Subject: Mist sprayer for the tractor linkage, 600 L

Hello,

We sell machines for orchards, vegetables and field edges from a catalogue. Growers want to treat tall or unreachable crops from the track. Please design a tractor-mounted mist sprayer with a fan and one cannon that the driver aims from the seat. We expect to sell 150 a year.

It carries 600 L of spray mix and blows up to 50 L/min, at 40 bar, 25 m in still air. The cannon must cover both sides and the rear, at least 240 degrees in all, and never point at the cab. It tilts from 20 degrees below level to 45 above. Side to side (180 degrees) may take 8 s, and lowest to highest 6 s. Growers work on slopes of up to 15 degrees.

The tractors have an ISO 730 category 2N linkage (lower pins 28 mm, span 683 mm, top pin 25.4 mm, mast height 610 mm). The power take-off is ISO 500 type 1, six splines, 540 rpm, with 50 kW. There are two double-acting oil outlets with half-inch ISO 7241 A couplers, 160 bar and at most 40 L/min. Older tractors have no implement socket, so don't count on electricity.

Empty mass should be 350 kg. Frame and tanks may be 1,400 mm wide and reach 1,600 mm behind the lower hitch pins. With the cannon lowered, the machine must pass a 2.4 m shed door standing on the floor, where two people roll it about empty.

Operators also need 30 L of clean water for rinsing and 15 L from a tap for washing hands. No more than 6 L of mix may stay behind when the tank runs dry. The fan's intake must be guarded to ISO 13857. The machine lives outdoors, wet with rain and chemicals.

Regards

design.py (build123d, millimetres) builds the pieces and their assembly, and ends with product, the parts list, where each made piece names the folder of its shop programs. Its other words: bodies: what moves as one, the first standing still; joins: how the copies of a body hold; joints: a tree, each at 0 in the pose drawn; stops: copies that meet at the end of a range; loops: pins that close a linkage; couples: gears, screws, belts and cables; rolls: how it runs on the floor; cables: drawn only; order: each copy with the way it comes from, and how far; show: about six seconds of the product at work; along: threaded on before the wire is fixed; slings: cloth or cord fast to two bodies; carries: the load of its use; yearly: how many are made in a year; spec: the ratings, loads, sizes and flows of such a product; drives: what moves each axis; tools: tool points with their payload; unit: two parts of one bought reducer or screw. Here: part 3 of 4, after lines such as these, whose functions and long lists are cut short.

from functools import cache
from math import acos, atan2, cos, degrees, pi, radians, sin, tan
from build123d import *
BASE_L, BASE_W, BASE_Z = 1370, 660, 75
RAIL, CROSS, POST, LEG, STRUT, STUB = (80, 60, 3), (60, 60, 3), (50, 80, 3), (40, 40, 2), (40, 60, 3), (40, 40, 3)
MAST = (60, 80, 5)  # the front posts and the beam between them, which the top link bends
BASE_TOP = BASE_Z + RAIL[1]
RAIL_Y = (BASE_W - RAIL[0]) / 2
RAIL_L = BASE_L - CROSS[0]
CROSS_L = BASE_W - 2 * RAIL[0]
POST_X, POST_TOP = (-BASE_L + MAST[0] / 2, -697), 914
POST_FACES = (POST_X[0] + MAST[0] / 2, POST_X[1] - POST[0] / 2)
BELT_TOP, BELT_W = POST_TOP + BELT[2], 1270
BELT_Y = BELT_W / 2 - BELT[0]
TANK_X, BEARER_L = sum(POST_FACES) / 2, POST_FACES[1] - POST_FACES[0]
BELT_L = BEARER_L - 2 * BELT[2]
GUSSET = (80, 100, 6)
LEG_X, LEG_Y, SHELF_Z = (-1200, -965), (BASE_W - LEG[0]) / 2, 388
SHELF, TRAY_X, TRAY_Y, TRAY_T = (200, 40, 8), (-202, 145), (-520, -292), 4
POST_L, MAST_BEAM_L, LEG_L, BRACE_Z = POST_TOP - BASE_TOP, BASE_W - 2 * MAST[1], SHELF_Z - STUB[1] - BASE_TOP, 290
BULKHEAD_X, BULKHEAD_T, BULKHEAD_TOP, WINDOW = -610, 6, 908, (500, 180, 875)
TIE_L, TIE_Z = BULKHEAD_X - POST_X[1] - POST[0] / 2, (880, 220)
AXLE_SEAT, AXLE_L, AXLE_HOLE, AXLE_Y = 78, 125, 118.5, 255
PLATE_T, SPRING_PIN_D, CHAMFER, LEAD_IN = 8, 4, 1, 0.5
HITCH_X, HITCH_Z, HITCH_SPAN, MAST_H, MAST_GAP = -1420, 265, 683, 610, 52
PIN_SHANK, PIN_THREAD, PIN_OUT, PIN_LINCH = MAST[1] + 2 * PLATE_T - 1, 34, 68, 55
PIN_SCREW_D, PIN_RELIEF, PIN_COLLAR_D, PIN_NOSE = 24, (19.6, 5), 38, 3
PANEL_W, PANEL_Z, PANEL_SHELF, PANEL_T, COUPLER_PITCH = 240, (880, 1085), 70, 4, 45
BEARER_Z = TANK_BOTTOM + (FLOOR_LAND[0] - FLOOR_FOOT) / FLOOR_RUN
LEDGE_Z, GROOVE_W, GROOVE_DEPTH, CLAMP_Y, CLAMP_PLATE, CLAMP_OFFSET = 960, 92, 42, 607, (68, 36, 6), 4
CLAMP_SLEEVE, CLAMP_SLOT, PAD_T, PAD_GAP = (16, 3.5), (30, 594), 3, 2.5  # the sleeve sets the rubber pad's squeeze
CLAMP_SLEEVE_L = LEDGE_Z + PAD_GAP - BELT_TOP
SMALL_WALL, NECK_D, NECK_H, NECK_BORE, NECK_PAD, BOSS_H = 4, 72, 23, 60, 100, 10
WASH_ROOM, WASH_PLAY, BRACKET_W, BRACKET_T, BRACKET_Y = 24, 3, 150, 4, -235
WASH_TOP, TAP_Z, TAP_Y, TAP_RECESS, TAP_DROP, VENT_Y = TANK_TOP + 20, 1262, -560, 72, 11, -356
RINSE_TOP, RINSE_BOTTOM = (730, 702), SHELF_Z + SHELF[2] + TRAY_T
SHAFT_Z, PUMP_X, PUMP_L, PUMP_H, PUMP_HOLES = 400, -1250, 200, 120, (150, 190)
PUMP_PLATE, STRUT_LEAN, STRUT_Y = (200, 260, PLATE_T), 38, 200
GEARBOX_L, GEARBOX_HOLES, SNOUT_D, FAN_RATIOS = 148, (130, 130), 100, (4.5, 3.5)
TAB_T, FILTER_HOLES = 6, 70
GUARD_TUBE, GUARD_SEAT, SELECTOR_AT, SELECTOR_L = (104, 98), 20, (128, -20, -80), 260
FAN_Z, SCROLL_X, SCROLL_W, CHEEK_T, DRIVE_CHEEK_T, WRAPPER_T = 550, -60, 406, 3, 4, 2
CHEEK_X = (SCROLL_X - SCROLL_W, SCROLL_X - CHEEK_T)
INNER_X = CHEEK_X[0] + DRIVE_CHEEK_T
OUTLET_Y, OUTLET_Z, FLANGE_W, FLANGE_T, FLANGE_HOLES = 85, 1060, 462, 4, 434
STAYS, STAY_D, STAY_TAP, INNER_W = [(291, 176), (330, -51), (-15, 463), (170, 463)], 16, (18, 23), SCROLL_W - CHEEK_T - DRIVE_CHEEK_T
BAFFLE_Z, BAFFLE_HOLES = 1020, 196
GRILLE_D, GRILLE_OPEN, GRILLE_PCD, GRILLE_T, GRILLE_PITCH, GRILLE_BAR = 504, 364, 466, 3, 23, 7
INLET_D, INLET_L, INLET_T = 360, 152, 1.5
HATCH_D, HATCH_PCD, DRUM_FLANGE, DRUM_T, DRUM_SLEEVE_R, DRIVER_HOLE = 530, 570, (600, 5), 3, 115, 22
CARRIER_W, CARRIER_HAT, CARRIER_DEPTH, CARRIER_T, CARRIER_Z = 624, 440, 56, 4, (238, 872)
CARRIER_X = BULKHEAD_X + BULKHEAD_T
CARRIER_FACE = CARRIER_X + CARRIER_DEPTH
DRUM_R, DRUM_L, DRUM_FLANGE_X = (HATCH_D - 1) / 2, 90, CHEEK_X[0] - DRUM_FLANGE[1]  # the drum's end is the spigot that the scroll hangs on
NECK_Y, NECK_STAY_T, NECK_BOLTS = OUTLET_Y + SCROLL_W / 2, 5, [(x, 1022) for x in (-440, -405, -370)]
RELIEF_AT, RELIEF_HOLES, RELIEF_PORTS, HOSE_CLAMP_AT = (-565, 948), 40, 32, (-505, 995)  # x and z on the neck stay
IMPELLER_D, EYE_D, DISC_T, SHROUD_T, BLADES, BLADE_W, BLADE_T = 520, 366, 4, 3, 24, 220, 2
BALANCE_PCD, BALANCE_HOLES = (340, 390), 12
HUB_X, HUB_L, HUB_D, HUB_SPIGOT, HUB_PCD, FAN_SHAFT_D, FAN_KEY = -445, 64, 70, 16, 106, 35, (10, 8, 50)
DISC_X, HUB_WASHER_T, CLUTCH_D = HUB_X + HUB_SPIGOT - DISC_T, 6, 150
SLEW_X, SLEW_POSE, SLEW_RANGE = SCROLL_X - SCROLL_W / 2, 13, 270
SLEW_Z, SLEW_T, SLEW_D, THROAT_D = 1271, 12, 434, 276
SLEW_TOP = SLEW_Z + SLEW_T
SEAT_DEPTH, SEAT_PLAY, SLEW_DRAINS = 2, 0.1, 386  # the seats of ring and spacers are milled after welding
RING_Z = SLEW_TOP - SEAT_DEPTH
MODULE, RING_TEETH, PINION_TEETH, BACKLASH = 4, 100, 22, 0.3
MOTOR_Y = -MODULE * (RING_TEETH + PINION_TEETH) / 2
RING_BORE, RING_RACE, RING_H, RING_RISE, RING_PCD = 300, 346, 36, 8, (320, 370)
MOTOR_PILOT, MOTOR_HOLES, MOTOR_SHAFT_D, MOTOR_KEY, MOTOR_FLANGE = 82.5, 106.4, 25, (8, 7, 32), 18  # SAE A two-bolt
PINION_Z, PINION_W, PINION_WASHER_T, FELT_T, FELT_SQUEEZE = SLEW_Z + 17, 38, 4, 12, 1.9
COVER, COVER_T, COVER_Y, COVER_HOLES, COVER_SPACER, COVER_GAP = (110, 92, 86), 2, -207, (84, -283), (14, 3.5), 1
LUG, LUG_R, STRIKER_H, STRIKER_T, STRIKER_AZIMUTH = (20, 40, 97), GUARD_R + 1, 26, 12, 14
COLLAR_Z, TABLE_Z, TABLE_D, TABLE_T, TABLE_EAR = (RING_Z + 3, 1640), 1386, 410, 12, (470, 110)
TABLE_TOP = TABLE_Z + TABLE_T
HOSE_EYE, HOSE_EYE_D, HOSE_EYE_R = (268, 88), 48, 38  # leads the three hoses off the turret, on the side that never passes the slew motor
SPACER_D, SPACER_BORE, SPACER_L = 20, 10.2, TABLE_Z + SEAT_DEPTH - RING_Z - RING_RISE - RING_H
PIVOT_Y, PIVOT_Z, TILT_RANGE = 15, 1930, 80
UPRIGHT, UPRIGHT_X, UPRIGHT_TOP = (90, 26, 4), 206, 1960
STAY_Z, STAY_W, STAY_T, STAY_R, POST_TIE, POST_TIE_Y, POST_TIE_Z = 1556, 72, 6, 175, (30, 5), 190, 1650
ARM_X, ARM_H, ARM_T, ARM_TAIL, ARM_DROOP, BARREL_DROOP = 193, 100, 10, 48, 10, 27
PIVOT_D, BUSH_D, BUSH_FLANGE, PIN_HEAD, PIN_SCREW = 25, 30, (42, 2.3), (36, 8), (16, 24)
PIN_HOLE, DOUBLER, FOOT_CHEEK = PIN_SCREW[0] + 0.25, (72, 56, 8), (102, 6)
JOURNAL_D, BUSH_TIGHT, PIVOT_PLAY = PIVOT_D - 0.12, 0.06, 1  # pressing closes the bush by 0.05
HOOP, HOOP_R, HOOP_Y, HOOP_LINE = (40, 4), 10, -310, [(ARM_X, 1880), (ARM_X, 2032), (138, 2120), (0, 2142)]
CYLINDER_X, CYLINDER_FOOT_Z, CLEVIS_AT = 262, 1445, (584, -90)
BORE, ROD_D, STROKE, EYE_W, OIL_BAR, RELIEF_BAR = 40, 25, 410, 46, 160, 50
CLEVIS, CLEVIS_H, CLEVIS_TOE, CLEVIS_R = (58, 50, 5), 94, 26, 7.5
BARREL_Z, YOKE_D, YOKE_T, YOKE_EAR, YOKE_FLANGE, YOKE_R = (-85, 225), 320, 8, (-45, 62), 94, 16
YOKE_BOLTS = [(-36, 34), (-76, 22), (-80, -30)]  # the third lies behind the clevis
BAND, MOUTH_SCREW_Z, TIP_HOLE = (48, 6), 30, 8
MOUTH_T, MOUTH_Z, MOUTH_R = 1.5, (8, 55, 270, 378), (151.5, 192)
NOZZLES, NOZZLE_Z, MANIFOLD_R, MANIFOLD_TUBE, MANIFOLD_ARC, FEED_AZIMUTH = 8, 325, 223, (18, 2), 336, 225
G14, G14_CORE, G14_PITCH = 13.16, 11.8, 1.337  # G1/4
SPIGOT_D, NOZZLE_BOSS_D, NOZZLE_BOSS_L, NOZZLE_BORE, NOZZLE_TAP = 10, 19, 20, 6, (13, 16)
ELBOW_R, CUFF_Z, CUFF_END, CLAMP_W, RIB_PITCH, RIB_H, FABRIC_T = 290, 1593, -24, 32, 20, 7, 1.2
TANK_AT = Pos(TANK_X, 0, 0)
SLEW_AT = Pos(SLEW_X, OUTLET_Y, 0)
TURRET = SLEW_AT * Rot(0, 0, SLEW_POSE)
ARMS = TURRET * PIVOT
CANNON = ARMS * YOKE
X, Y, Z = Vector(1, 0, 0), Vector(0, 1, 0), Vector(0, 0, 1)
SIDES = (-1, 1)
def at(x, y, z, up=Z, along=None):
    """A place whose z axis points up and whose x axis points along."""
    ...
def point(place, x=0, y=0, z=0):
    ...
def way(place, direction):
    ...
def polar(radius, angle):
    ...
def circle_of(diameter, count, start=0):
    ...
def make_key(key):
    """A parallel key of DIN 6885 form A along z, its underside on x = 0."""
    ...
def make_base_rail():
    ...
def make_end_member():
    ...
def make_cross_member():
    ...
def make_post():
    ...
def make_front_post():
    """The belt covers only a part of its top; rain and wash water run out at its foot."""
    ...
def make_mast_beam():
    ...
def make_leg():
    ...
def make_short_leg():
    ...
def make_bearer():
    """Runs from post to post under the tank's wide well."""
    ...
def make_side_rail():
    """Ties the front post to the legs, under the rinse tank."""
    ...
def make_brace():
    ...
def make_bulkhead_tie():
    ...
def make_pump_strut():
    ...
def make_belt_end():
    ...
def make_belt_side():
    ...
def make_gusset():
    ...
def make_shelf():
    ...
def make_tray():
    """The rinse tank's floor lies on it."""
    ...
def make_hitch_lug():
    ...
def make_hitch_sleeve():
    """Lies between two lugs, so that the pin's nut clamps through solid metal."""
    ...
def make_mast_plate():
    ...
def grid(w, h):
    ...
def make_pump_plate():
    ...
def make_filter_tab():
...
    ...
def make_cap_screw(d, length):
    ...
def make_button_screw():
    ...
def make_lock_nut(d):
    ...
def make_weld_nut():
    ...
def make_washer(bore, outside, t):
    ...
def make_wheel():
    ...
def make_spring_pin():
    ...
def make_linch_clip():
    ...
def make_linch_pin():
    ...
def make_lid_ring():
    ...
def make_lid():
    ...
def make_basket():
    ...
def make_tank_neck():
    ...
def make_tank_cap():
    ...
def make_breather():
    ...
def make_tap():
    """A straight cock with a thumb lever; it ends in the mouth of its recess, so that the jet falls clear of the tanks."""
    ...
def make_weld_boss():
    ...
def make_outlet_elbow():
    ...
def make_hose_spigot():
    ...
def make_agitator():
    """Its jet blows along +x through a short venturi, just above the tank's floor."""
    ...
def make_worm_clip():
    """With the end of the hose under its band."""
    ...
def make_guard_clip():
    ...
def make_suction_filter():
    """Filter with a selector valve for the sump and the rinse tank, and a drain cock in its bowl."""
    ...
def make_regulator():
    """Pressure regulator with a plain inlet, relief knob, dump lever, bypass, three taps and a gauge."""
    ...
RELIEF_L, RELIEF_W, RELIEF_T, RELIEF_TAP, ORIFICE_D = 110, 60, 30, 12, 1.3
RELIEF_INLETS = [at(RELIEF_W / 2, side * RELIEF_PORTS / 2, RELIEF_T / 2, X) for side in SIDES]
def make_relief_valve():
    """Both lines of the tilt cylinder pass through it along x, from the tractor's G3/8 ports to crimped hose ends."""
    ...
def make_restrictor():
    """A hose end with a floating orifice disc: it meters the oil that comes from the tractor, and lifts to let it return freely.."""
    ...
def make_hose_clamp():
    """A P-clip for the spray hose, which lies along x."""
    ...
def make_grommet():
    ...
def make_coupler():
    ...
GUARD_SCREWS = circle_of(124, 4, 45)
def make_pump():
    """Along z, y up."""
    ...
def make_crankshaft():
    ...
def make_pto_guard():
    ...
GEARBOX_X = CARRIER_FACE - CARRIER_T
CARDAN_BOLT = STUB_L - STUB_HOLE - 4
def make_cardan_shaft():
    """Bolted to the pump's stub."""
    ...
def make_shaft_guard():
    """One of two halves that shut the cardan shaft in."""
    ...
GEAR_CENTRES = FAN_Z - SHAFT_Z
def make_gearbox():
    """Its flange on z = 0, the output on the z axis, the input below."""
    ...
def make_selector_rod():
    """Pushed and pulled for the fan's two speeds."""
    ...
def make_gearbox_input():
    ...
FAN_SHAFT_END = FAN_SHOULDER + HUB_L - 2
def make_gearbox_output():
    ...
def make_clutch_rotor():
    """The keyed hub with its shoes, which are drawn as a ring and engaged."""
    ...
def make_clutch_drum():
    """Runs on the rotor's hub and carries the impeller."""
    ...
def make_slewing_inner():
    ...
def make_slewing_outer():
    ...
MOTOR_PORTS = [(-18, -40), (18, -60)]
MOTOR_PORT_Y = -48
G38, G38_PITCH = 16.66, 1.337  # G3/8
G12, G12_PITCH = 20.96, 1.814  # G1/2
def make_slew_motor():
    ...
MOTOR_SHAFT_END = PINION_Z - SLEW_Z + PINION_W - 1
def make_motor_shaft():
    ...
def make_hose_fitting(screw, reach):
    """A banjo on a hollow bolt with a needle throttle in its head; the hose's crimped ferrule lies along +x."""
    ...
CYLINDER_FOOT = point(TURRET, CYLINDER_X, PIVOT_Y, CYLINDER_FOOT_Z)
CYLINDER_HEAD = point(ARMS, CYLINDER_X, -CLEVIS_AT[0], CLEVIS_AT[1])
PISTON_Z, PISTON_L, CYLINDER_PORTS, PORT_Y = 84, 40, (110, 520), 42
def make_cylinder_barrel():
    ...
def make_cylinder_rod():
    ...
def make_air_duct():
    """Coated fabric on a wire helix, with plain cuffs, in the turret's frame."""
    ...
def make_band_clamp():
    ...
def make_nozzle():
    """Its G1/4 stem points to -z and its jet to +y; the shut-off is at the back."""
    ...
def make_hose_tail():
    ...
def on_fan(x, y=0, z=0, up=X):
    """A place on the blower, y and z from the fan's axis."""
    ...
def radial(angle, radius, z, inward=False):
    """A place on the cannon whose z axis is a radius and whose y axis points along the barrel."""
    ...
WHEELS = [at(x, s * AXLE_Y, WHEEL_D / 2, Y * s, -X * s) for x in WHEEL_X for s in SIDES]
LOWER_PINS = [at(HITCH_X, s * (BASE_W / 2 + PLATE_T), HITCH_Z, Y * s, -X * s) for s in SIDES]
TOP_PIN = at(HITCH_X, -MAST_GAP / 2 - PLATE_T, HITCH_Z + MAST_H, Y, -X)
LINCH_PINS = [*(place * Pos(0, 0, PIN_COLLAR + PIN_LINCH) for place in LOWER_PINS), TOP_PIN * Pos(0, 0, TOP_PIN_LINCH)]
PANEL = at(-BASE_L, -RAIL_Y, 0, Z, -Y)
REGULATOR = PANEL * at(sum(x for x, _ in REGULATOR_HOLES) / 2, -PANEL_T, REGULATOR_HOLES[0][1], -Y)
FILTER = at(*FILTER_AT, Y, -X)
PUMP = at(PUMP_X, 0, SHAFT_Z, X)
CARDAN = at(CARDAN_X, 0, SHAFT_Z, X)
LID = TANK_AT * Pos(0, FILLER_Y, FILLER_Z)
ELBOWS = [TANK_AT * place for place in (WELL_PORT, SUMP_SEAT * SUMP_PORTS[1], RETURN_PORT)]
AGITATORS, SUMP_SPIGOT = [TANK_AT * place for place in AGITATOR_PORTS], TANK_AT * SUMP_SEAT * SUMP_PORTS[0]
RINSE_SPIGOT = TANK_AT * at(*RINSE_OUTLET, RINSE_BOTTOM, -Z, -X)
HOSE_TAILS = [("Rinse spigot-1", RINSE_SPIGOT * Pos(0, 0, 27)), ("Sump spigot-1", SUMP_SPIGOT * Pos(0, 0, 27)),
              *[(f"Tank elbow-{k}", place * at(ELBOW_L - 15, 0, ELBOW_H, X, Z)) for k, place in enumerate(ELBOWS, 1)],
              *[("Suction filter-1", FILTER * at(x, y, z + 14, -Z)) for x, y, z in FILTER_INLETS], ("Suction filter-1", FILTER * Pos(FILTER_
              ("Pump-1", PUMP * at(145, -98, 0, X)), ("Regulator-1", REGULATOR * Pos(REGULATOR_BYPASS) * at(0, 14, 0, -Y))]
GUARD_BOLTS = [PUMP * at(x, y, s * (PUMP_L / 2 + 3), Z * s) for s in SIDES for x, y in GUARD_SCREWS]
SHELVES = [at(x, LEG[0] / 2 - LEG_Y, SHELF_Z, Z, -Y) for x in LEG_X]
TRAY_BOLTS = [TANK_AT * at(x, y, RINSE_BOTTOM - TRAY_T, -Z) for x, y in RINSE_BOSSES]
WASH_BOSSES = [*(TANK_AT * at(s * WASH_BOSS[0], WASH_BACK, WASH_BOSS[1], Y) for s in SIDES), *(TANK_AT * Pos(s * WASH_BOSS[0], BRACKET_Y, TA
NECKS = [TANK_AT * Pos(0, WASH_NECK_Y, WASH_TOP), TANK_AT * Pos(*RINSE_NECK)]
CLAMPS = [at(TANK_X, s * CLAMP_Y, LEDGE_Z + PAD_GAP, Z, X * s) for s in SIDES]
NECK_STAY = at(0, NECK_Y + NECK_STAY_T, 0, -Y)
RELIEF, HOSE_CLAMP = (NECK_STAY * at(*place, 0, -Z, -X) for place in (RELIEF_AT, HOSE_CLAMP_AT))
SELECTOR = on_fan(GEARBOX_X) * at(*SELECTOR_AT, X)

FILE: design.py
# The balancing screws of disc and shroud, with the thickness that each passes through
BALANCE_SCREWS = [(on_fan(x, y, z), t) for x, t, ring in zip((DISC_X + DISC_T, DISC_X + DISC_T + BLADE_W + SHROUD_T), (DISC_T, SHROUD_T), BALANCE_PLACES) for y, z in ring[::BALANCE_HOLES // 2]]
BAFFLE = at(INNER_X + INNER_W / 2, OUTLET_Y - SCROLL_W / 2 + WRAPPER_T, BAFFLE_Z + 8)
MOTOR = SLEW_AT * Pos(0, MOTOR_Y, SLEW_Z)
PINION_TURN = Rot(0, 0, 90 + 180 / PINION_TEETH - (SLEW_POSE + 90) % (360 / RING_TEETH) * RING_TEETH / PINION_TEETH)
MOTOR_FITTINGS = [MOTOR * at(x, MOTOR_PORT_Y, z, -Y, Vector(-cos(radians(droop)), 0, -sin(radians(droop)))) for (x, z), droop in zip(MOTOR_PORTS, (26, 20))]
PIVOTS = [ARMS * at(s * (ARM_X + ARM_T), 0, 0, X * s) for s in SIDES]
YOKE_BOLT_AT = [CANNON * at(s * (ARM_X + ARM_T), y, z, X * s) for s in SIDES for z, y in YOKE_BOLTS]
CLEVIS_PLACE = ARMS * Pos(CYLINDER_X, -CLEVIS_AT[0], CLEVIS_AT[1])
ACROSS = way(TURRET, X)
CYLINDER = at(*CYLINDER_FOOT, (CYLINDER_HEAD - CYLINDER_FOOT).normalized(), ACROSS)
CYLINDER_FITTINGS = [CYLINDER * at(0, PORT_Y, z, Y, -Z) for z in CYLINDER_PORTS]
FEED_BOSS = CANNON * Pos(*polar(MANIFOLD_R, FEED_AZIMUTH), NOZZLE_Z - MANIFOLD_TUBE[0] / 2 - NOZZLE_BOSS_L)
NOZZLE_PLACES = [radial(a, MOUTH_R[1] - 0.3, NOZZLE_Z, inward=True) for a in NOZZLE_ANGLES]
PLUGS = [CANNON * at(*polar(MANIFOLD_R, a), NOZZLE_Z, Vector(*polar(s, a + 90)), Z) for a, s in ((MANIFOLD_START, 1), (MANIFOLD_START + MANIFOLD_ARC, -1))]
FLIP = Rot(180, 0, 0)


if __name__ == "__main__":
    rail, end_member, cross_member, post, leg, brace, tie, strut = make_base_rail(), make_end_member(), make_cross_member(), make_post(), make_leg(), make_brace(), make_bulkhead_tie(), make_pump_strut()
    belt_end, belt_side, gusset, shelf, lug, mast_plate = make_belt_end(), make_belt_side(), make_gusset(), make_shelf(), make_hitch_lug(), make_mast_plate()
    axle, wheel, wheel_washer, spring_pin, lower_pin = make_stub_axle(), make_wheel(), make_washer(21, 37, 3), make_spring_pin(), make_lower_pin()
    linch_pin, linch_clip, neck, cover_spacer, sleeve = make_linch_pin(), make_linch_clip(), make_tank_neck(), make_cover_spacer(), make_hitch_sleeve()
    cap, boss, elbow, clamp, hose_clip, coupler = make_tank_cap(), make_weld_boss(), make_outlet_elbow(), make_tank_clamp(), make_worm_clip(), make_coupler()
    front_post, clamp_sleeve, pad, agitator, spigot, shaft_guard = make_front_post(), make_clamp_sleeve(), make_tank_pad(), make_agitator(), make_hose_spigot(), make_shaft_guard()
    stay, flange, half, blade, weld_nut = make_scroll_stay(), make_outlet_flange(), make_transition_half(), make_impeller_blade(), make_weld_nut()
    stop_lug, spacer, upright, doubler = make_stop_lug(), make_table_spacer(), make_upright(), make_pivot_doubler()
    fitting, motor_fitting, restrictor = make_hose_fitting(G38, 10), make_hose_fitting(G12, 12), make_restrictor()
    arm, bush, pivot_pin, band_clamp = make_arm(), make_pivot_bush(), make_pivot_pin(), make_band_clamp()
    nozzle_boss, nozzle, plug, button_screw = make_nozzle_boss(), make_nozzle(), make_manifold_plug(), make_button_screw()
    middle = BASE_Z + RAIL[1] / 2
    assembly = Compound(children=[
        *[at(-BASE_L / 2 + s * RAIL_L / 2, s * RAIL_Y, middle, -X * s, Y * s) * rail for s in SIDES],  # Base rail
        *[at(-BASE_L / 2 + s * RAIL_L / 2, -s * RAIL_Y, middle, Y * s, X * s) * end_member for s in SIDES],  # End member
        *[at(x, -CROSS_L / 2, middle, Y) * cross_member for x in (PUMP_X, BULKHEAD_X - 15)],  # Cross member
        *[Pos(POST_X[0], s * RAIL_Y, BASE_TOP) * front_post for s in SIDES],  # Front post
        *[Pos(POST_X[1], s * RAIL_Y, BASE_TOP) * post for s in SIDES],  # Post
        *[at(x, s * (BASE_W / 2 - 15) + d * GUSSET[2] / 2, BASE_TOP, -Y * d, X * d) * gusset for x, d in zip(POST_FACES, (1, -1)) for s in SIDES],  # Gusset
        at(POST_X[0], -MAST_BEAM_L / 2, POST_TOP - MAST[1] / 2, Y) * make_mast_beam(),  # Mast beam-1
        *[at(TANK_X + s * BELT_L / 2, -s * BELT_W / 2, BELT_TOP, Y * s, X * s) * belt_end for s in SIDES],  # Belt end
        *[at(TANK_X + s * BELT_L / 2, s * BELT_Y, BELT_TOP, -X * s, Y * s) * belt_side for s in SIDES],  # Belt side
        *[Pos(x, -LEG_Y, BASE_TOP) * leg for x in LEG_X],  # Leg
        at(POST_FACES[0], -LEG_Y, SHELF_Z - STUB[1] / 2, X) * make_side_rail(),  # Side rail-1
        Pos(TANK_X, LEG_Y, BASE_TOP) * make_short_leg(),  # Short leg-1
        at(POST_FACES[0], LEG_Y, BEARER_Z - STUB[1] / 2, X) * make_bearer(),  # Bearer-1
        at(LEG_X[1] + LEG[0] / 2, -LEG_Y, BRACE_Z, X) * brace,  # Brace-1
        *[place * shelf for place in SHELVES],  # Shelf
        TANK_AT * Pos(0, 0, RINSE_BOTTOM - TRAY_T) * make_tray(),  # Tray-1
        at(BULKHEAD_X, 0, 0, X) * make_bulkhead(),  # Bulkhead-1
        *[at(BULKHEAD_X - TIE_L, s * RAIL_Y, z, X) * tie for z in TIE_Z for s in SIDES],  # Bulkhead tie
        NECK_STAY * make_neck_stay(),  # Neck stay-1
        *[at(PUMP_X, s * STRUT_Y, BASE_TOP, Vector(0, *polar(1, 90 + s * STRUT_LEAN)), Vector(0, -s * cos(radians(STRUT_LEAN)), -sin(radians(STRUT_LEAN)))) * strut for s in SIDES],  # Pump strut
        Pos(PUMP_X, 0, SHAFT_Z - PUMP_H - PLATE_T) * make_pump_plate(),  # Pump plate-1
        *[at(HITCH_X, s * y + PLATE_T / 2, HITCH_Z, -Y) * lug for s in SIDES for y in ((BASE_W + PLATE_T) / 2, (BASE_W - PLATE_T) / 2 - MAST[1])],  # Hitch lug
        *[place * Pos(0, 0, -PLATE_T - MAST[1]) * sleeve for place in LOWER_PINS],  # Hitch sleeve
        *[at(HITCH_X, s * (MAST_GAP + PLATE_T) / 2 + PLATE_T / 2, HITCH_Z + MAST_H, -Y) * mast_plate for s in SIDES],  # Mast plate
        PANEL * make_control_panel(),  # Control panel-1
        FILTER * Pos(0, 0, -TAB_T) * make_filter_tab(),  # Filter tab-1
        *[place * axle for place in WHEELS],  # Stub axle
        *[place * Pos(0, 0, AXLE_SEAT + 0.5) * wheel for place in WHEELS],  # Wheel
        *[place * Pos(0, 0, AXLE_HOLE - 5) * wheel_washer for place in WHEELS],  # Wheel washer
        *[place * at(0, 0, AXLE_HOLE, Y) * spring_pin for place in WHEELS],  # Spring pin
        *[place * lower_pin for place in LOWER_PINS],  # Lower hitch pin
        *[place * Pos(0, 0, -MAST[1] - 2 * PLATE_T) * FLIP * make_lock_nut(PIN_SCREW_D) for place in LOWER_PINS],  # Hitch nut
        TOP_PIN * make_top_pin(),  # Top hitch pin-1
        *[place * linch_pin for place in LINCH_PINS],  # Linch pin
        *[place * linch_clip for place in LINCH_PINS],  # Linch pin clip

        PUMP * make_pump(),  # Pump-1
        PUMP * make_crankshaft(),  # Pump crankshaft-1
        *[at(PUMP_X + x, y, SHAFT_Z - PUMP_H - PLATE_T, -Z) * make_bolt(12, 40) for x, y in grid(*PUMP_HOLES)],  # Pump bolt
        *[Pos(PUMP_X + x, y, SHAFT_Z - PUMP_H + 12) * make_lock_nut(12) for x, y in grid(*PUMP_HOLES)],  # Pump nut
        PUMP * Pos(0, 0, -PUMP_L / 2) * FLIP * make_pto_guard(),  # PTO guard-1
        CARDAN * make_cardan_shaft(),  # Cardan shaft-1
        CARDAN * at(0, 25, CARDAN_BOLT, Y) * make_bolt(8, 70),  # Cardan bolt-1
        CARDAN * at(0, -25, CARDAN_BOLT, -Y) * make_lock_nut(8),  # Cardan nut-1
        *[PUMP * Pos(0, 0, PUMP_L / 2) * Rot(0, 0, angle) * shaft_guard for angle in (0, 180)],  # Shaft guard
        at(GEARBOX_X - GEARBOX_L - GUARD_SEAT + 3, 0, SHAFT_Z, X) * make_guard_clip(),  # Guard clip-1
        *[place * make_bolt(8, 16) for place in GUARD_BOLTS],  # Guard bolt, thread lock
        on_fan(GEARBOX_X) * make_gearbox(),  # Gearbox-1
        on_fan(GEARBOX_X, 0, -GEAR_CENTRES) * make_gearbox_input(),  # Gearbox input-1
        on_fan(GEARBOX_X) * make_gearbox_output(),  # Gearbox output-1
        SELECTOR * make_selector_rod(),  # Selector rod, thread lock-1
        *[on_fan(CARRIER_FACE, y, z) * make_bolt(12, 25) for y, z in grid(*GEARBOX_HOLES)],  # Gearbox bolt, thread lock
        on_fan(CARRIER_X) * make_fan_carrier(),  # Fan carrier-1
        *[at(CARRIER_X + CARRIER_T, y, z, X) * make_bolt(10, 25) for y, z in CARRIER_BOLTS],  # Carrier bolt
        *[at(BULKHEAD_X, y, z, -X) * make_lock_nut(10) for y, z in CARRIER_BOLTS],  # Carrier nut
        on_fan(CARRIER_FACE) * make_fan_drum(),  # Fan drum-1

        on_fan(CARRIER_FACE) * make_drum_sleeve(),  # Drum sleeve-1
        on_fan(CARRIER_FACE + DRUM_L - 2 * DRUM_T) * make_back_plate(),  # Back plate-1
        on_fan(DRUM_FLANGE_X) * make_drum_flange(),  # Drum flange-1

        on_fan(HUB_X) * Pos(FAN_SHAFT_D / 2 - 5, 0, HUB_L / 2) * make_key(FAN_KEY),  # Fan key-1
        on_fan(HUB_X) * make_clutch_rotor(),  # Clutch rotor-1
        on_fan(HUB_X) * make_clutch_drum(),  # Clutch drum-1
        on_fan(DISC_X) * make_impeller_disc(),  # Impeller disc-1
        *[on_fan(DISC_X + DISC_T) * place * blade for place in BLADE_PLACES],  # Impeller blade
        on_fan(DISC_X + DISC_T + BLADE_W) * make_impeller_shroud(),  # Impeller shroud-1
        *[on_fan(DISC_X, y, z, -X) * make_bolt(10, 16) for y, z in circle_of(HUB_PCD, 6)],  # Impeller bolt, thread lock
        *[place * make_bolt(8, 16) for place, _ in BALANCE_SCREWS],  # Balance screw
        *[place * Pos(0, 0, -t) * FLIP * make_lock_nut(8) for place, t in BALANCE_SCREWS],  # Balance nut
        on_fan(HUB_X + HUB_L) * make_hub_washer(),  # Hub washer-1
        on_fan(HUB_X + HUB_L + HUB_WASHER_T) * make_bolt(12, 30),  # Hub bolt, thread lock-1
        on_fan(CHEEK_X[0]) * make_drive_cheek(),  # Drive cheek-1
        on_fan(INNER_X) * make_wrapper(),  # Wrapper-1
        on_fan(CHEEK_X[1]) * make_intake_cheek(),  # Intake cheek-1
        *[on_fan(INNER_X, y, z) * weld_nut for y, z in HATCH_BOLTS],  # Weld nut
        *[on_fan(CHEEK_X[1], y, z, -X) * weld_nut for y, z in circle_of(GRILLE_PCD, 8)],  # Weld nut
        *[NECK_STAY * Pos(x, z, NECK_STAY_T + WRAPPER_T) * weld_nut for x, z in NECK_BOLTS],  # Weld nut
        *[NECK_STAY * Pos(x, z) * FLIP * make_bolt(8, 16) for x, z in NECK_BOLTS],  # Neck bolt, thread lock
        RELIEF * make_relief_valve(),  # Relief valve-1
        *[RELIEF * place * restrictor for place in RELIEF_INLETS],  # Restrictor
        *[NECK_STAY * Pos(x, z, NECK_STAY_T) * make_bolt(8, 16) for x, z in RELIEF_BOLTS],  # Valve bolt, thread lock
        HOSE_CLAMP * make_hose_clamp(),  # Hose clamp-1
        HOSE_CLAMP * Pos(0, 0, 2) * make_bolt(8, 20),  # Hose clamp bolt-1
        HOSE_CLAMP * Pos(0, 0, -NECK_STAY_T) * FLIP * make_lock_nut(8),  # Hose clamp nut-1
        *[on_fan(DRUM_FLANGE_X, y, z, -X) * make_bolt(8, 16) for y, z in HATCH_BOLTS],  # Scroll bolt, thread lock
        *[on_fan(INNER_X, y, z) * stay for y, z in STAYS],  # Scroll stay
        *[on_fan(x, y, z, up) * make_bolt(8, 16) for x, up in ((CHEEK_X[0], -X), (SCROLL_X, X)) for y, z in STAYS],  # Stay bolt, thread lock
        BAFFLE * make_neck_baffle(),  # Neck baffle-1
        *[BAFFLE * at(s * BAFFLE_HOLES / 2, -WRAPPER_T, 0, -Y) * make_bolt(8, 16) for s in SIDES],  # Baffle bolt
        *[BAFFLE * at(s * BAFFLE_HOLES / 2, WRAPPER_T, 0, Y) * make_lock_nut(8) for s in SIDES],  # Baffle nut
        on_fan(SCROLL_X + 2 * INLET_T - INLET_L) * make_inlet_cone(),  # Inlet cone-1
        on_fan(SCROLL_X + INLET_T) * make_grille(),  # Grille-1
        *[on_fan(SCROLL_X + INLET_T + GRILLE_T, y, z) * make_bolt(8, 16) for y, z in circle_of(GRILLE_PCD, 8)],  # Grille bolt, thread lock
        *[SLEW_AT * Pos(0, 0, OUTLET_Z + k * FLANGE_T) * flange for k in range(2)],  # Outlet flange
        *[SLEW_AT * Pos(x, y, OUTLET_Z + 2 * FLANGE_T) * make_bolt(8, 20) for x, y in FLANGE_BOLTS],  # Flange bolt
        *[SLEW_AT * at(x, y, OUTLET_Z, -Z) * make_lock_nut(8) for x, y in FLANGE_BOLTS],  # Flange nut
        *[SLEW_AT * Pos(0, 0, OUTLET_Z + 2 * FLANGE_T) * Rot(0, 0, angle) * half for angle in (0, 180)],  # Transition half

        SLEW_AT * Pos(0, 0, SLEW_Z) * make_slew_plate(),  # Slew plate-1
        SLEW_AT * Pos(0, 0, SLEW_TOP) * Rot(0, 0, -90) * make_ring_guard(),  # Ring guard-1
        *[SLEW_AT * Pos(0, 0, SLEW_TOP) * place * stop_lug for place in LUGS],  # Stop lug
        SLEW_AT * Pos(0, 0, RING_Z) * make_felt_seal(),  # Felt seal-1
        SLEW_AT * Pos(0, 0, RING_Z) * make_slewing_inner(),  # Slewing ring inner-1
        TURRET * Pos(0, 0, RING_Z) * make_slewing_outer(),  # Slewing ring gear-1
        *[SLEW_AT * Pos(x, y, RING_Z + RING_H - 11) * make_cap_screw(8, 35) for x, y in circle_of(RING_PCD[0], 8, 22.5)],  # Ring screw, thread lock
        MOTOR * make_slew_motor(),  # Slew motor-1
        MOTOR * PINION_TURN * make_motor_shaft(),  # Slew motor shaft-1
        *[SLEW_AT * at(x, y, SLEW_Z - MOTOR_FLANGE, -Z) * make_bolt(12, 30) for x, y in MOTOR_BOLTS],  # Motor bolt, thread lock
        MOTOR * PINION_TURN * Pos(MOTOR_SHAFT_D / 2 - 4, 0, PINION_Z - SLEW_Z + PINION_W / 2) * make_key(MOTOR_KEY),  # Pinion key-1
        MOTOR * PINION_TURN * Pos(0, 0, PINION_Z - SLEW_Z) * make_pinion(),  # Pinion-1
        MOTOR * Pos(0, 0, PINION_Z - SLEW_Z + PINION_W) * make_pinion_washer(),  # Pinion washer-1
        MOTOR * Pos(0, 0, PINION_Z - SLEW_Z + PINION_W + PINION_WASHER_T) * make_bolt(8, 20),  # Pinion bolt, thread lock-1
        *[SLEW_AT * Pos(x, y, SLEW_TOP) * cover_spacer for x, y in COVER_SCREWS],  # Cover spacer
        SLEW_AT * Pos(0, COVER_Y, SLEW_TOP + COVER_GAP) * make_pinion_cover(),  # Pinion cover-1
        *[SLEW_AT * Pos(x, y, SLEW_TOP + COVER_GAP + COVER[2]) * make_cap_screw(6, 100) for x, y in COVER_SCREWS],  # Cover screw, thread lock
        *[place * motor_fitting for place in MOTOR_FITTINGS],  # Motor fitting
        *[place * fitting for place in CYLINDER_FITTINGS],  # Hose fitting

        *[TURRET * Pos(x, y, TABLE_Z + SEAT_DEPTH - SPACER_L) * spacer for x, y in TABLE_SCREWS],  # Table spacer
        TURRET * Pos(0, 0, TABLE_Z) * make_turning_plate(),  # Turning plate-1
        TURRET * Pos(*HOSE_EYE, TABLE_Z) * make_grommet(),  # Grommet-1
        *[TURRET * Pos(x, y, TABLE_TOP) * make_cap_screw(10, 90) for x, y in TABLE_SCREWS],  # Table screw, thread lock
        TURRET * Pos(0, 0, COLLAR_Z[0]) * Rot(0, 0, 90) * make_collar(),  # Collar-1
        TURRET * Rot(0, 0, STRIKER_AZIMUTH) * at(LUG_R, STRIKER_T / 2, TABLE_Z, -Y) * make_striker(),  # Striker-1
        *[TURRET * at(s * UPRIGHT_X, PIVOT_Y, TABLE_TOP, Z, X * s) * upright for s in SIDES],  # Upright
        *[TURRET * at(s * (UPRIGHT_X + UPRIGHT[2]), PIVOT_Y, PIVOT_Z, X * s) * doubler for s in SIDES],  # Pivot doubler
        TURRET * at(UPRIGHT_X + UPRIGHT[1] - FOOT_CHEEK[1], PIVOT_Y, TABLE_TOP, X) * make_foot_cheek(),  # Foot cheek-1
        TURRET * Pos(0, 0, STAY_Z - STAY_T / 2) * make_collar_stay(),  # Collar stay-1
        TURRET * Pos(0, 0, POST_TIE_Z) * make_upright_tie(),  # Upright tie-1
        TURRET * at(UPRIGHT_X + UPRIGHT[2], PIVOT_Y, CYLINDER_FOOT_Z, X) * make_cylinder_boss(),  # Cylinder boss-1
        *[ARMS * at(s * (ARM_X + ARM_T / 2) + ARM_T / 2, 0, 0, -X, -Y) * arm for s in SIDES],  # Arm
        *[place * bush for place in PIVOTS],  # Pivot bush
        *[place * Pos(0, 0, -ARM_T - PIVOT_PLAY) * FLIP * pivot_pin for place in PIVOTS],  # Pivot pin
        *[TURRET * at(s * (UPRIGHT_X + UPRIGHT[2] + DOUBLER[2]), PIVOT_Y, PIVOT_Z, X * s) * make_lock_nut(16) for s in SIDES],  # Pin nut
        CLEVIS_PLACE * at(-CLEVIS[0] / 2, 0, 0, -X) * make_lock_nut(16),  # Pin nut-3
        TURRET * at(UPRIGHT_X, PIVOT_Y, CYLINDER_FOOT_Z, -X) * make_lock_nut(16),  # Pin nut-4
        TURRET * at(0, HOOP_Y, PIVOT_Z, -Y) * make_hoop(),  # Hoop-1
        CLEVIS_PLACE * at(-CLEVIS[0] / 2, 0, CLEVIS_H - 34, -X) * make_clevis_stub(),  # Clevis stub-1
        CLEVIS_PLACE * make_clevis(),  # Clevis-1
        CYLINDER * make_cylinder_barrel(),  # Tilt cylinder-1
        CYLINDER * make_cylinder_rod(),  # Tilt cylinder rod-1
        CYLINDER * at(EYE_W / 2 + 0.5, 0, 0, X) * make_cylinder_foot_pin(),  # Cylinder foot pin-1
        CLEVIS_PLACE * at(CLEVIS[0] / 2 + 0.5, 0, 0, X) * make_cylinder_pin(),  # Cylinder pin-1

        CANNON * make_yoke(),  # Yoke-1
        *[place * make_bolt(10, 35) for place in YOKE_BOLT_AT],  # Yoke bolt
        *[place * Pos(0, 0, -ARM_T - YOKE_T) * FLIP * make_lock_nut(10) for place in YOKE_BOLT_AT],  # Yoke nut
        CANNON * Pos(0, 0, BARREL_Z[0]) * Rot(0, 0, SEAM_AZIMUTH) * make_barrel(),  # Barrel-1
        CANNON * Rot(0, 0, SEAM_AZIMUTH) * make_mouth_band(),  # Mouth band-1
        CANNON * make_mouth(),  # Mouth-1
        *[radial(a, MOUTH_R[0] + MOUTH_T, MOUTH_SCREW_Z) * button_screw for a in MOUTH_SCREWS],  # Mouth screw, thread lock
        CANNON * Pos(0, 0, NOZZLE_Z) * make_manifold(),  # Manifold-1
        *[radial(a, MANIFOLD_R - MANIFOLD_TUBE[0] / 2 - NOZZLE_BOSS_L - 0.25, NOZZLE_Z) * nozzle_boss for a in NOZZLE_ANGLES],  # Nozzle boss
        FEED_BOSS * nozzle_boss,  # Nozzle boss-9
        *[place * plug for place in PLUGS],  # Manifold plug
        *[place * nozzle for place in NOZZLE_PLACES],  # Nozzle
        FEED_BOSS * FLIP * make_hose_tail(),  # Hose tail-1
        TURRET * make_air_duct(),  # Air duct-1
        TURRET * Pos(0, 0, CUFF_Z + 7) * Rot(0, 0, -95) * band_clamp,  # Band clamp-1
        CANNON * Pos(0, 0, CUFF_END - 14 - CLAMP_W) * Rot(0, 0, -110) * band_clamp,  # Band clamp-2

        TANK_AT * make_main_tank(),  # Main tank-1
        TANK_AT * SUMP_SEAT * make_sump(),  # Sump-1
        *[place * elbow for place in ELBOWS],  # Tank elbow
        SUMP_SPIGOT * spigot,  # Sump spigot-1
        *[place * agitator for place in AGITATORS],  # Agitator
        LID * make_lid_ring(),  # Lid ring-1
        LID * make_basket(),  # Filler basket-1
        LID * make_lid(),  # Lid-1
        *[place * clamp for place in CLAMPS],  # Tank clamp
        *[place * Pos(0, 0, -CLAMP_SLEEVE_L) * clamp_sleeve for place in CLAMPS],  # Clamp sleeve
        *[place * Pos(0, 0, -PAD_T) * pad for place in CLAMPS],  # Tank pad
        *[place * Pos(0, 0, CLAMP_PLATE[2]) * make_bolt(8, 70) for place in CLAMPS],  # Clamp bolt
        *[at(TANK_X, s * CLAMP_Y, POST_TOP, -Z) * make_lock_nut(8) for s in SIDES],  # Clamp nut
        TANK_AT * make_hand_wash_tank(),  # Hand-wash tank-1
        *[place * boss for place in WASH_BOSSES],  # Tank boss
        TANK_AT * make_wash_bracket(),  # Wash tank bracket-1
        *[place * Pos(0, 0, BOSS_H + BRACKET_T) * make_bolt(8, 12) for place in WASH_BOSSES],  # Wash tank bolt, thread lock
        TANK_AT * at(0, TAP_Y, TAP_Z - TAP_DROP, -Y) * make_tap(),  # Tap-1
        TANK_AT * Pos(0, VENT_Y, WASH_TOP) * make_breather(),  # Breather-1
        TANK_AT * make_rinse_tank(),  # Rinse tank-1
        *[place * Pos(0, 0, -TRAY_T - BOSS_H) * boss for place in TRAY_BOLTS],  # Tank boss
        *[place * make_bolt(8, 12) for place in TRAY_BOLTS],  # Shelf bolt, thread lock
        *[place * neck for place in NECKS],  # Tank neck
        *[place * Pos(0, 0, NECK_H) * cap for place in NECKS],  # Tank cap
        RINSE_SPIGOT * spigot,  # Rinse spigot-1
        *[place * hose_clip for _, place in HOSE_TAILS],  # Hose clip
        FILTER * make_suction_filter(),  # Suction filter-1
        *[FILTER * at(s * FILTER_HOLES / 2, 0, -TAB_T, -Z) * make_bolt(8, 16) for s in SIDES],  # Filter bolt, thread lock
        REGULATOR * make_regulator(),  # Regulator-1
        *[PANEL * at(x, 0, z, Y) * make_bolt(8, 16) for x, z in REGULATOR_HOLES],  # Regulator bolt, thread lock
        *[PANEL * Pos(x, y, PANEL_Z[1]) * coupler for x, y in COUPLERS],  # Hose coupler
    ])


# ---------------------------------------------------------------- The product

RED, WHITE, BLACK, ZINC = "#c8101c paint", "#f1f1ee paint", "black paint", "zinc steel"
S355, S235, DC01 = "structural steel S355", "mild steel S235", "steel DC01"


def made(material, finish, *names):
    return {name: {"folder": name.lower().replace(" ", "_").replace("-", "_"), "material": material, "finish": finish} for name in names}


def bought(name, finish, material, grams, *threads):
    return {"bought": name, "finish": finish, "material": material, "grams": grams, **({"threads": list(threads)} if threads else {})}


def thread(male, d, pitch, start, end):
    return {"male": male, "d": d, "pitch": pitch, "from": list(start), "to": list(end)}


def tapped(d, pitch, places, start, end):
    return [thread(False, d, pitch, (x, y, start), (x, y, end)) for x, y in places]


def copies(name, count, first=1):
    return [f"{name}-{k}" for k in range(first, first + count)]


LINCH_NAME = "linch pin 11 mm with spring ring clip"
PUMP_NAME = "diaphragm pump, four diaphragms, 120 L/min at 50 bar and 540 rpm, through shaft"
GEARBOX_NAME = "two-speed fan gearbox 1:3.5 and 1:4.5, with neutral and overrunning clutch, 45 kW"
RING_NAME = "four-point ball slewing ring bearing 300 x 408 x 44, outside teeth module 4 x 100"
MOTOR_NAME = "hydraulic orbital motor BMP 100, 100 cm3, 160 N m, SAE A flange, with crossover relief valve"
CLUTCH_NAME = "centrifugal fan clutch 150 mm, bore 35, slips at 130 N m and 2430 rpm"  # 585 N m at the cardan shaft
CYLINDER_NAME = f"double-acting hydraulic cylinder, bore {BORE} mm, rod {ROD_D}, stroke {STROKE}, {OIL_BAR} bar, with pilot check valve"

PIECES = {
    **made(S355, RED, "Base rail", "End member", "Cross member", "Front post", "Post", "Gusset", "Mast beam", "Belt end", "Belt side", "Leg", "Side rail", "Short leg", "Bearer", "Brace", "Shelf", "Tray",
           "Bulkhead", "Bulkhead tie", "Neck stay", "Wash tank bracket", "Pivot doubler", "Foot cheek",
           "Pump strut", "Pump plate", "Hitch lug", "Hitch sleeve", "Mast plate", "Filter tab", "Stub axle", "Impeller disc", "Impeller blade", "Impeller shroud",
           "Drive cheek", "Outlet flange", "Slew plate", "Stop lug", "Turning plate", "Striker", "Upright", "Collar stay", "Upright tie", "Cylinder boss", "Arm", "Hoop", "Clevis stub", "Clevis", "Yoke"),
    **made(S235, RED, "Control panel", "Wrapper", "Intake cheek", "Neck baffle", "Transition half", "Ring guard", "Collar", "Barrel", "Mouth band"),
    **made(S355, BLACK, "Fan carrier", "Fan drum", "Drum sleeve", "Back plate", "Drum flange"),
    **made(S235, BLACK, "Pinion cover"),
    **made(S355, WHITE, "Grille"),
    **made(DC01, WHITE, "Inlet cone", "Mouth"),
    **made(S355, ZINC, "Tank clamp", "Hub washer", "Pinion washer"),
    **made(S235, ZINC, "Scroll stay", "Cover spacer", "Clamp sleeve"),
    **made(S355, "blackened steel", "Table spacer"),  # black zinc flake
    **made("steel C45", ZINC, "Lower hitch pin", "Top hitch pin", "Pivot pin", "Cylinder pin", "Cylinder foot pin"),
    **made("steel C45", "blackened steel", "Pinion"),
    **made("phosphor bronze", "bronze", "Pivot bush"),
    **made("brass C260", "brass", "Manifold"),
    **made("brass CW617N", "brass", "Nozzle boss", "Manifold plug"),
    **made("rubber EPDM", "black rubber", "Tank pad"),
    **made("felt", "grey felt", "Felt seal"),
    **made("HDPE", "#f4f2ee plastic", "Main tank", "Sump"),
    **made("HDPE", "#dc1030 plastic", "Hand-wash tank", "Rinse tank"),
    # Bolts are of class 8.8 and zinc plated; the faces that they clamp are masked from the powder
    **{name: {"bought": size} for size, names in {
        "ISO4017 M8x12": ["Shelf bolt, thread lock", "Wash tank bolt, thread lock"], "ISO4017 M8x20": ["Flange bolt", "Pinion bolt, thread lock", "Hose clamp bolt"], "ISO4017 M8x70": ["Clamp bolt", "Cardan bolt"],
        "ISO4017 M8x16": ["Guard bolt, thread lock", "Scroll bolt, thread lock", "Grille bolt, thread lock", "Stay bolt, thread lock", "Baffle bolt", "Filter bolt, thread lock", "Regulator bolt, thread lock",
                          "Neck bolt, thread lock", "Valve bolt, thread lock", "Balance screw"],
        "ISO4017 M10x16": ["Impeller bolt, thread lock"], "ISO4017 M10x25": ["Carrier bolt"], "ISO4017 M10x35": ["Yoke bolt"],
        "ISO4017 M12x25": ["Gearbox bolt, thread lock"], "ISO4017 M12x30": ["Hub bolt, thread lock", "Motor bolt, thread lock"], "ISO4017 M12x40": ["Pump bolt"],
        "ISO4762 M6x100": ["Cover screw, thread lock"], "ISO4762 M8x35": ["Ring screw, thread lock"], "ISO4762 M10x90": ["Table screw, thread lock"], "ISO7380 M6x8": ["Mouth screw, thread lock"],
        "ISO7040 M8": ["Cardan nut", "Baffle nut", "Flange nut", "Clamp nut", "Balance nut", "Hose clamp nut"], "ISO7040 M10": ["Carrier nut", "Yoke nut"], "ISO7040 M12": ["Pump nut"],
        "ISO7040 M16": ["Pin nut"], "ISO7040 M24": ["Hitch nut"], "ISO7089 M20": ["Wheel washer"]}.items() for name in names},
    "Wheel": bought("nylon wheel 125 x 34, bore 20, 400 kg", "white plastic", "PA6", 350),
    "Spring pin": bought("slotted spring pin ISO 8752 4 x 32", ZINC, "spring steel", 2),
    "Linch pin": bought(LINCH_NAME, ZINC, "steel", 45),
    "Linch pin clip": {**bought(LINCH_NAME, ZINC, "spring steel", 5), "flexible": True},
    "Weld nut": bought("weld nut DIN 929 M8", RED, S235, 6, thread(False, 8, 1.25, (0, 0, 0), (0, 0, 6.5))),
    "Fan key": bought("parallel key DIN 6885 A 10 x 8 x 50", "steel", "steel", 30),
    "Pinion key": bought("parallel key DIN 6885 A 8 x 7 x 32", "steel", "steel", 13),
    "Pump": bought(PUMP_NAME, "aluminium", "aluminium", 18000, *[t for s in SIDES for t in tapped(8, 1.25, GUARD_SCREWS, s * PUMP_L / 2, s * (PUMP_L / 2 - 18))]),
    "Pump crankshaft": bought(PUMP_NAME, "steel", "steel", 4000),
    "PTO guard": bought("PTO guard cone 196 mm", "black plastic", "HDPE", 240),
    "Cardan shaft": bought("cardan shaft, size 5, 620 N m, 1 3/8 inch splined yokes", BLACK, "steel", 5200),
    "Shaft guard": bought("half shell of a split shaft guard 104 mm with flange, cut to length", "black plastic", "HDPE", 215),
    "Guard clip": {**bought("worm-drive clip 90 to 110 mm", "stainless steel", "stainless steel 304", 40), "flexible": True},  # its 0.7 mm band is opened to go round the guard
    "Gearbox": bought(GEARBOX_NAME, BLACK, "aluminium", 10000, *tapped(12, 1.75, grid(*GEARBOX_HOLES), 0, -23), thread(False, 12, 1.75, SELECTOR_AT, Vector(SELECTOR_AT) - X * 20)),
    "Selector rod, thread lock": bought("gear lever rod M12 x 260 with knob", ZINC, "steel", 330, thread(True, 12, 1.75, (0, 0, 0), (0, 0, -16))),
    "Gearbox input": bought(GEARBOX_NAME, "steel", "steel", 10500),
    "Gearbox output": bought(GEARBOX_NAME, "steel", "steel", 4000, *tapped(12, 1.75, [(0, 0)], FAN_SHAFT_END, FAN_SHAFT_END - 28)),
    "Clutch rotor": bought(CLUTCH_NAME, "steel", "steel", 2200),
    "Clutch drum": bought(CLUTCH_NAME, "aluminium", "aluminium", 1300, *tapped(10, 1.5, circle_of(HUB_PCD, 6), HUB_SPIGOT, HUB_SPIGOT + 15)),
    "Slewing ring inner": bought(RING_NAME, "blackened steel", "steel", 6300),
    "Slewing ring gear": bought(RING_NAME, "blackened steel", "steel", 8200, *tapped(10, 1.5, TABLE_SCREWS, RING_RISE + RING_H, RING_RISE + RING_H - 28)),
    "Slew motor": bought(MOTOR_NAME, BLACK, "cast iron", 5200, *[thread(False, G12, G12_PITCH, (x, MOTOR_PORT_Y, z), (x, MOTOR_PORT_Y + 16, z)) for x, z in MOTOR_PORTS]),
    "Slew motor shaft": bought(MOTOR_NAME, "steel", "steel", 750, *tapped(8, 1.25, [(0, 0)], MOTOR_SHAFT_END, MOTOR_SHAFT_END - 20)),
    "Tilt cylinder": bought(CYLINDER_NAME, BLACK, "steel", 4400, *[thread(False, G38, G38_PITCH, (0, PORT_Y, z), (0, PORT_Y - 13, z)) for z in CYLINDER_PORTS]),
    "Tilt cylinder rod": bought(CYLINDER_NAME, "chrome", "steel", 2700),
    "Motor fitting": bought("banjo hose fitting G1/2 with needle throttle, bonded seals and crimp ferrule", ZINC, "steel", 200, thread(True, G12, G12_PITCH, (0, 0, 0), (0, 0, -12))),
    "Hose fitting": bought("banjo hose fitting G3/8 with needle throttle, bonded seals and crimp ferrule", ZINC, "steel", 160, thread(True, G38, G38_PITCH, (0, 0, 0), (0, 0, -10))),
    "Relief valve": bought(f"double cross-line relief valve G3/8, 30 L/min, set to {RELIEF_BAR} bar", "aluminium", "aluminium", 600, *tapped(8, 1.25, [(s * RELIEF_HOLES / 2, 0) for s in SIDES], 0, 14),
                           *[thread(False, G38, G38_PITCH, inlet.position, point(inlet, z=-RELIEF_TAP)) for inlet in RELIEF_INLETS]),
    "Restrictor": bought(f"hydraulic one-way restrictor G3/8, {ORIFICE_D} mm orifice, with bonded seal and crimp ferrule", ZINC, "steel", 60, thread(True, G38, G38_PITCH, (0, 0, 0), (0, 0, -10))),
    "Hose clamp": bought("rubber-lined P-clip 17 mm", "stainless steel", "stainless steel 304", 20),
    "Grommet": bought("rubber grommet, bore 40, for a 48 mm hole in 12 mm plate", "black rubber", "rubber EPDM", 15),
    "Hose coupler": bought("quick coupler plug ISO 7241 A 1/2 inch", ZINC, "steel", 150),
    "Air duct": bought("flexible duct hose 290 mm, 1.25 m drawn out, PVC-coated fabric on a wire helix", "#16181e rubber", "fabric", 2200),
    "Band clamp": bought("T-bolt hose clamp 290 to 300 mm", "#b39a4a metal", "steel", 420),
    "Nozzle": bought("brass mist nozzle G1/4 with swivel nut, shut-off, swirl core and 1.5 mm ceramic disc", "brass", "brass", 210, thread(True, G14, G14_PITCH, (0, 0, 0), (0, 0, -11))),
    "Hose tail": bought("hose tail G1/4 for 10 mm hose, with ferrule", "brass", "brass", 60, thread(True, G14, G14_PITCH, (0, 0, 0), (0, 0, -10))),
    "Tank elbow": bought("spin-weld tank elbow for 32 mm hose", "black plastic", "HDPE", 80),
    "Agitator": bought("venturi agitator, 50 bar, brass core with a 2.5 mm ceramic jet in a spin-weld boss", "black plastic", "HDPE", 180),
    "Rinse spigot": bought("spin-weld hose spigot 32 mm", "#dc1030 plastic", "HDPE", 50),
    "Sump spigot": bought("spin-weld hose spigot 32 mm", "#dc1030 plastic", "HDPE", 50),
    "Hose clip": bought("worm-drive hose clip 32 to 50 mm", "stainless steel", "stainless steel 304", 25),
    "Tank boss": bought("spin-weld boss with a blind brass M8 insert", "black plastic", "HDPE", 15, *tapped(8, 1.25, [(0, 0)], BOSS_H, 1)),
    "Lid ring": bought("weld-on tank lid ring 250 mm", "black plastic", "HDPE", 230, *tapped(250, 6, [(0, 0)], 14, 0)),
    "Lid": bought("vented tank lid 250 mm with gasket", "#26282c plastic", "PP", 380, thread(True, 250, 6, (0, 0, 14), (0, 0, 0))),
    "Filler basket": bought("filler basket strainer 250 mm", "blue plastic", "PP", 300),
    "Tank neck": bought("spin-weld filler neck 72 mm", "#dc1030 plastic", "HDPE", 45, thread(True, NECK_D, 4, (0, 0, NECK_H), (0, 0, 4))),
    "Tank cap": bought("vented screw cap 72 mm with gasket", "black plastic", "PP", 45, *tapped(NECK_D, 4, [(0, 0)], 0, -19)),
    "Breather": bought("spin-weld breather", "black plastic", "HDPE", 10),
    "Tap": bought("spin-weld water cock, quarter turn, with a straight spout", "#dc1030 plastic", "HDPE", 20),
    "Suction filter": bought("suction filter 50 mesh with selector valve, drain cock and brass inserts, 160 L/min", "black plastic", "PP", 1400, *tapped(8, 1.25, [(s * FILTER_HOLES / 2, 0) for s in SIDES], 0, 14)),
    "Regulator": bought("pressure regulator 50 bar, 130 L/min, with relief valve, dump lever, three taps and gauge", "brass", "brass", 2600, *tapped(8, 1.25, [(s * 27.5, 0) for s in SIDES], 0, 16)),
}
PIECES["Lower hitch pin"]["threads"] = [thread(True, PIN_SCREW_D, 3, (0, 0, -PIN_SHANK - PIN_RELIEF[1]), (0, 0, -PIN_SHANK - PIN_THREAD))]
for name, (length, grip) in PINS.items():
    PIECES[name]["threads"] = [thread(True, PIN_SCREW[0], 2, (0, 0, 1 - length - grip), (0, 0, 1 - length - grip - PIN_SCREW[1]))]

IMPELLER = ["Impeller disc-1", *copies("Impeller blade", BLADES), "Impeller shroud-1"]
BODIES = {
    "frame": ["Base rail-1"],
    **{f"wheel {k}": [f"Wheel-{k}"] for k in range(1, 5)},
    "top pin": ["Top hitch pin-1", "Linch pin-3", "Linch pin clip-3"],
    "drive line": ["Pump crankshaft-1", "Cardan shaft-1", "Cardan bolt-1", "Cardan nut-1", "Gearbox input-1"],
    "fan": ["Gearbox output-1", "Fan key-1", "Clutch rotor-1", "Clutch drum-1", *IMPELLER, *copies("Impeller bolt, thread lock", 6), *copies("Balance screw", 4), *copies("Balance nut", 4),
            "Hub washer-1", "Hub bolt, thread lock-1"],
    "pinion": ["Slew motor shaft-1", "Pinion key-1", "Pinion-1", "Pinion washer-1", "Pinion bolt, thread lock-1"],
    "turret": ["Slewing ring gear-1", *copies("Table spacer", 8), "Turning plate-1", *copies("Table screw, thread lock", 8), "Collar-1", "Striker-1", *copies("Upright", 2), "Collar stay-1",
               *copies("Pivot doubler", 2), "Foot cheek-1", "Grommet-1", "Upright tie-1", "Cylinder boss-1", *copies("Pivot pin", 2), *copies("Pin nut", 2), "Cylinder foot pin-1", "Pin nut-4", "Air duct-1", "Band clamp-1"],
    "cannon": [*copies("Arm", 2), *copies("Pivot bush", 2), "Hoop-1", "Clevis stub-1", "Clevis-1", "Cylinder pin-1", "Pin nut-3", "Yoke-1", *copies("Yoke bolt", 6), *copies("Yoke nut", 6), "Barrel-1",
               "Mouth band-1", "Mouth-1", *copies("Mouth screw, thread lock", 4), "Manifold-1", *copies("Nozzle boss", NOZZLES + 1), *copies("Manifold plug", 2), *copies("Nozzle", NOZZLES), "Hose tail-1", "Band clamp-2"],
    "cylinder": ["Tilt cylinder-1", *copies("Hose fitting", 2)],
    "piston": ["Tilt cylinder rod-1"],
}


def joined(kind, piece, *others):
    return [[piece, other, kind] for other in others]

JOINS = [
    # MIG fillet welds of the frame
    *[join for k in (1, 2) for join in (
        *joined("weld", f"Base rail-{k}", *copies("End member", 2), *copies("Cross member", 2), f"Front post-{k}", f"Post-{k}", f"Gusset-{k}", f"Gusset-{k + 2}", f"Stub axle-{k}", f"Stub axle-{k + 2}", "Bulkhead-1"),
        *joined("weld", f"Front post-{k}", f"Gusset-{k}", "Mast beam-1", "Belt end-1", f"Hitch lug-{2 * k - 1}", f"Hitch lug-{2 * k}"),
        *joined("weld", f"Post-{k}", f"Gusset-{k + 2}", "Belt end-2", f"Bulkhead tie-{k}", f"Bulkhead tie-{k + 2}"),
        *joined("weld", f"Hitch sleeve-{k}", *copies("Hitch lug", 2, 2 * k - 1)),
        *joined("weld", f"Belt side-{k}", *copies("Belt end", 2)),
        *joined("weld", f"Pump strut-{k}", "Cross member-1", "Pump plate-1"),
        *joined("weld", f"Leg-{k}", "Base rail-1", "Side rail-1"), *joined("weld", f"Shelf-{k}", "Side rail-1", "Tray-1"),
        *joined("weld", "Bulkhead-1", f"Bulkhead tie-{k}", f"Bulkhead tie-{k + 2}"), *joined("weld", "Mast beam-1", f"Mast plate-{k}"))],
    *joined("weld", "Bearer-1", "Front post-2", "Post-2", "Short leg-1", "Filter tab-1"), *joined("weld", "Short leg-1", "Base rail-2"), *joined("weld", "Brace-1", "Leg-2", "Post-1"),
    *joined("weld", "Front post-1", "Side rail-1", "Control panel-1"), *joined("weld", "Mast beam-1", "Control panel-1"), *joined("weld", "Neck stay-1", "Bulkhead tie-2", "Bulkhead-1", "Post-2"),
    # MIG welds of the blower and the head
    *joined("weld", "Fan drum-1", "Fan carrier-1", "Back plate-1", "Drum flange-1"), *joined("weld", "Drum sleeve-1", "Fan carrier-1", "Back plate-1"),
    *joined("weld", "Impeller disc-1", *copies("Impeller blade", BLADES)), *joined("weld", "Impeller shroud-1", *copies("Impeller blade", BLADES)),
    *joined("weld", "Drive cheek-1", "Wrapper-1", "Outlet flange-1", *copies("Weld nut", 6)), *joined("weld", "Wrapper-1", "Outlet flange-1", *copies("Weld nut", 3, 15)),
    *joined("weld", "Intake cheek-1", "Wrapper-1", "Outlet flange-1", *copies("Weld nut", 8, 7)),
    *joined("weld", "Outlet flange-2", *copies("Transition half", 2)), *joined("weld", "Transition half-1", "Transition half-2"),
    *joined("weld", "Slew plate-1", *copies("Transition half", 2), "Ring guard-1", *copies("Stop lug", 2)),
    *joined("weld", "Turning plate-1", "Collar-1", "Striker-1", *copies("Upright", 2)), *joined("weld", "Collar-1", "Collar stay-1"),
    *joined("weld", "Upright-1", "Collar stay-1", "Upright tie-1", "Pivot doubler-1"), *joined("weld", "Upright-2", "Collar stay-1", "Upright tie-1", "Pivot doubler-2", "Cylinder boss-1"),
    *joined("weld", "Foot cheek-1", "Upright-2", "Turning plate-1", "Cylinder boss-1"),
    *joined("weld", "Hoop-1", *copies("Arm", 2)), *joined("weld", "Clevis stub-1", "Arm-2", "Clevis-1"), *joined("weld", "Barrel-1", "Yoke-1", "Mouth band-1"),
    *joined("weld", "Yoke-1", "Mouth band-1"),
    *joined("solder", "Manifold-1", *copies("Nozzle boss", NOZZLES + 1), *copies("Manifold plug", 2)),
    # Welds in polyethylene: the fittings are spun in, the sump and the lid ring are extrusion welded
    *joined("weld", "Main tank-1", "Sump-1", "Tank elbow-1", "Tank elbow-3", *copies("Agitator", 2), *copies("Tank boss", 2, 3), "Lid ring-1"), *joined("weld", "Sump-1", "Tank elbow-2", "Sump spigot-1"),
    *joined("weld", "Hand-wash tank-1", *copies("Tank boss", 2), "Tap-1", "Breather-1", "Tank neck-1"),
    *joined("weld", "Rinse tank-1", *copies("Tank boss", 4, 5), "Rinse spigot-1", "Tank neck-2"),
    *[[f"Pivot bush-{k}", f"Arm-{k}", "press"] for k in (1, 2)], *[[f"Spring pin-{k}", f"Stub axle-{k}", "press"] for k in range(1, 5)],
    *joined("glue", "Felt seal-1", "Slew plate-1"), *joined("clamp", "Guard clip-1", *copies("Shaft guard", 2)),
    *[[f"Nozzle-{k}", f"Nozzle boss-{k}", "glue"] for k in range(1, NOZZLES + 1)], ["Hose tail-1", f"Nozzle boss-{NOZZLES + 1}", "glue"],
    *joined("clamp", "Air duct-1", *copies("Band clamp", 2), "Collar-1", "Barrel-1"),
    *[[f"Hose clip-{k}", owner, "clamp"] for k, (owner, _) in enumerate(HOSE_TAILS, 1)],  # each clamps its hose on the tail
    *joined("rests", "Control panel-1", *copies("Hose coupler", 4)), *joined("rests", "Filler basket-1", "Lid ring-1"),
]


def step(names, direction=None, travel=60):
    names = [names] if isinstance(names, str) else list(names)
    return {"put": names, "from": [round(v, 5) for v in direction], "travel": travel} if direction else {"put": names}


def path(names, *moves):
    return {"put": [names] if isinstance(names, str) else list(names), "path": [[round(v, 3) for v in move] for move in moves]}


def each(name, places, travel=60):
    """One step a copy, each along the z axis of its place."""
    return [step(f"{name}-{k}", way(place, Z), travel) for k, place in enumerate(places, 1)]


def group(name, steps, direction, travel):
    return [{"group": name, "steps": steps}, step(f"@{name}", direction, travel)]


def hose_clips(*numbers):
    return [step(f"Hose clip-{k}", way(HOSE_TAILS[k - 1][1], Z), 25) for k in numbers]


AHEAD = way(CANNON, Z)
# Frame, scroll, transition, turret, arms and barrel are each welded and powder coated before anything is bolted to them.
ORDER = [
    step("Base rail-1"), step("End member-1", -X, 100), step("End member-2", X, 100), step(copies("Cross member", 2), Z, 100), step("Base rail-2", Y, 100),
    step(copies("Stub axle", 4), -Z), step(copies("Pump strut", 2), Z, 200), step("Pump plate-1", Z), step([*copies("Front post", 2), *copies("Post", 2)], Z, 200), step(copies("Gusset", 4), Z, 800),
    step([*copies("Leg", 2), "Short leg-1"], Z, 800), step(["Bearer-1", "Side rail-1"], Z, 700), step("Filter tab-1", Y), step("Brace-1", -Y, 100), step(copies("Shelf", 2), Z, 600), step("Tray-1", Z, 600),
    step(copies("Hitch lug", 4), -X, 120), step(copies("Hitch sleeve", 2), -X), step("Mast beam-1", Z, 120), step(copies("Mast plate", 2), -X, 100), step(copies("Belt end", 2), Z, 80), step(copies("Belt side", 2), Z, 80),
    step(copies("Bulkhead tie", 4), X, 700), step("Bulkhead-1", Z, 850), step("Neck stay-1", Z), step("Control panel-1", -X),
    *each("Wheel", WHEELS), *each("Wheel washer", WHEELS), step(copies("Spring pin", 4), Z, 80),
    *each("Lower hitch pin", LOWER_PINS, 160), step("Hitch nut-1", Y), step("Hitch nut-2", -Y), step("Top hitch pin-1", -Y, 110),
    *[step([f"Linch pin-{k}", f"Linch pin clip-{k}"], Z, 80) for k in (1, 2, 3)],
    *group("relief valve", [step("Relief valve-1"), step(copies("Restrictor", 2), -X, 20)], Y, 60), step(copies("Valve bolt, thread lock", 2), -Y),
    step("Hose clamp-1", Y), step("Hose clamp bolt-1", Y), step("Hose clamp nut-1", -Y),
    step("Suction filter-1", Y, 100), step(copies("Filter bolt, thread lock", 2), -Y, 30), step("Regulator-1", -X, 100), step(copies("Regulator bolt, thread lock", 2), X, 30), step(copies("Hose coupler", 4), Z),
    *group("pump", [step(["Pump-1", "Pump crankshaft-1"]), step("Cardan shaft-1", X, 90), step("Cardan bolt-1", Z, 80), step("Cardan nut-1", -Z, 20), step("PTO guard-1", -X, 120),
                    step(copies("Guard bolt, thread lock", 4), -X, 140)], -X, 700),
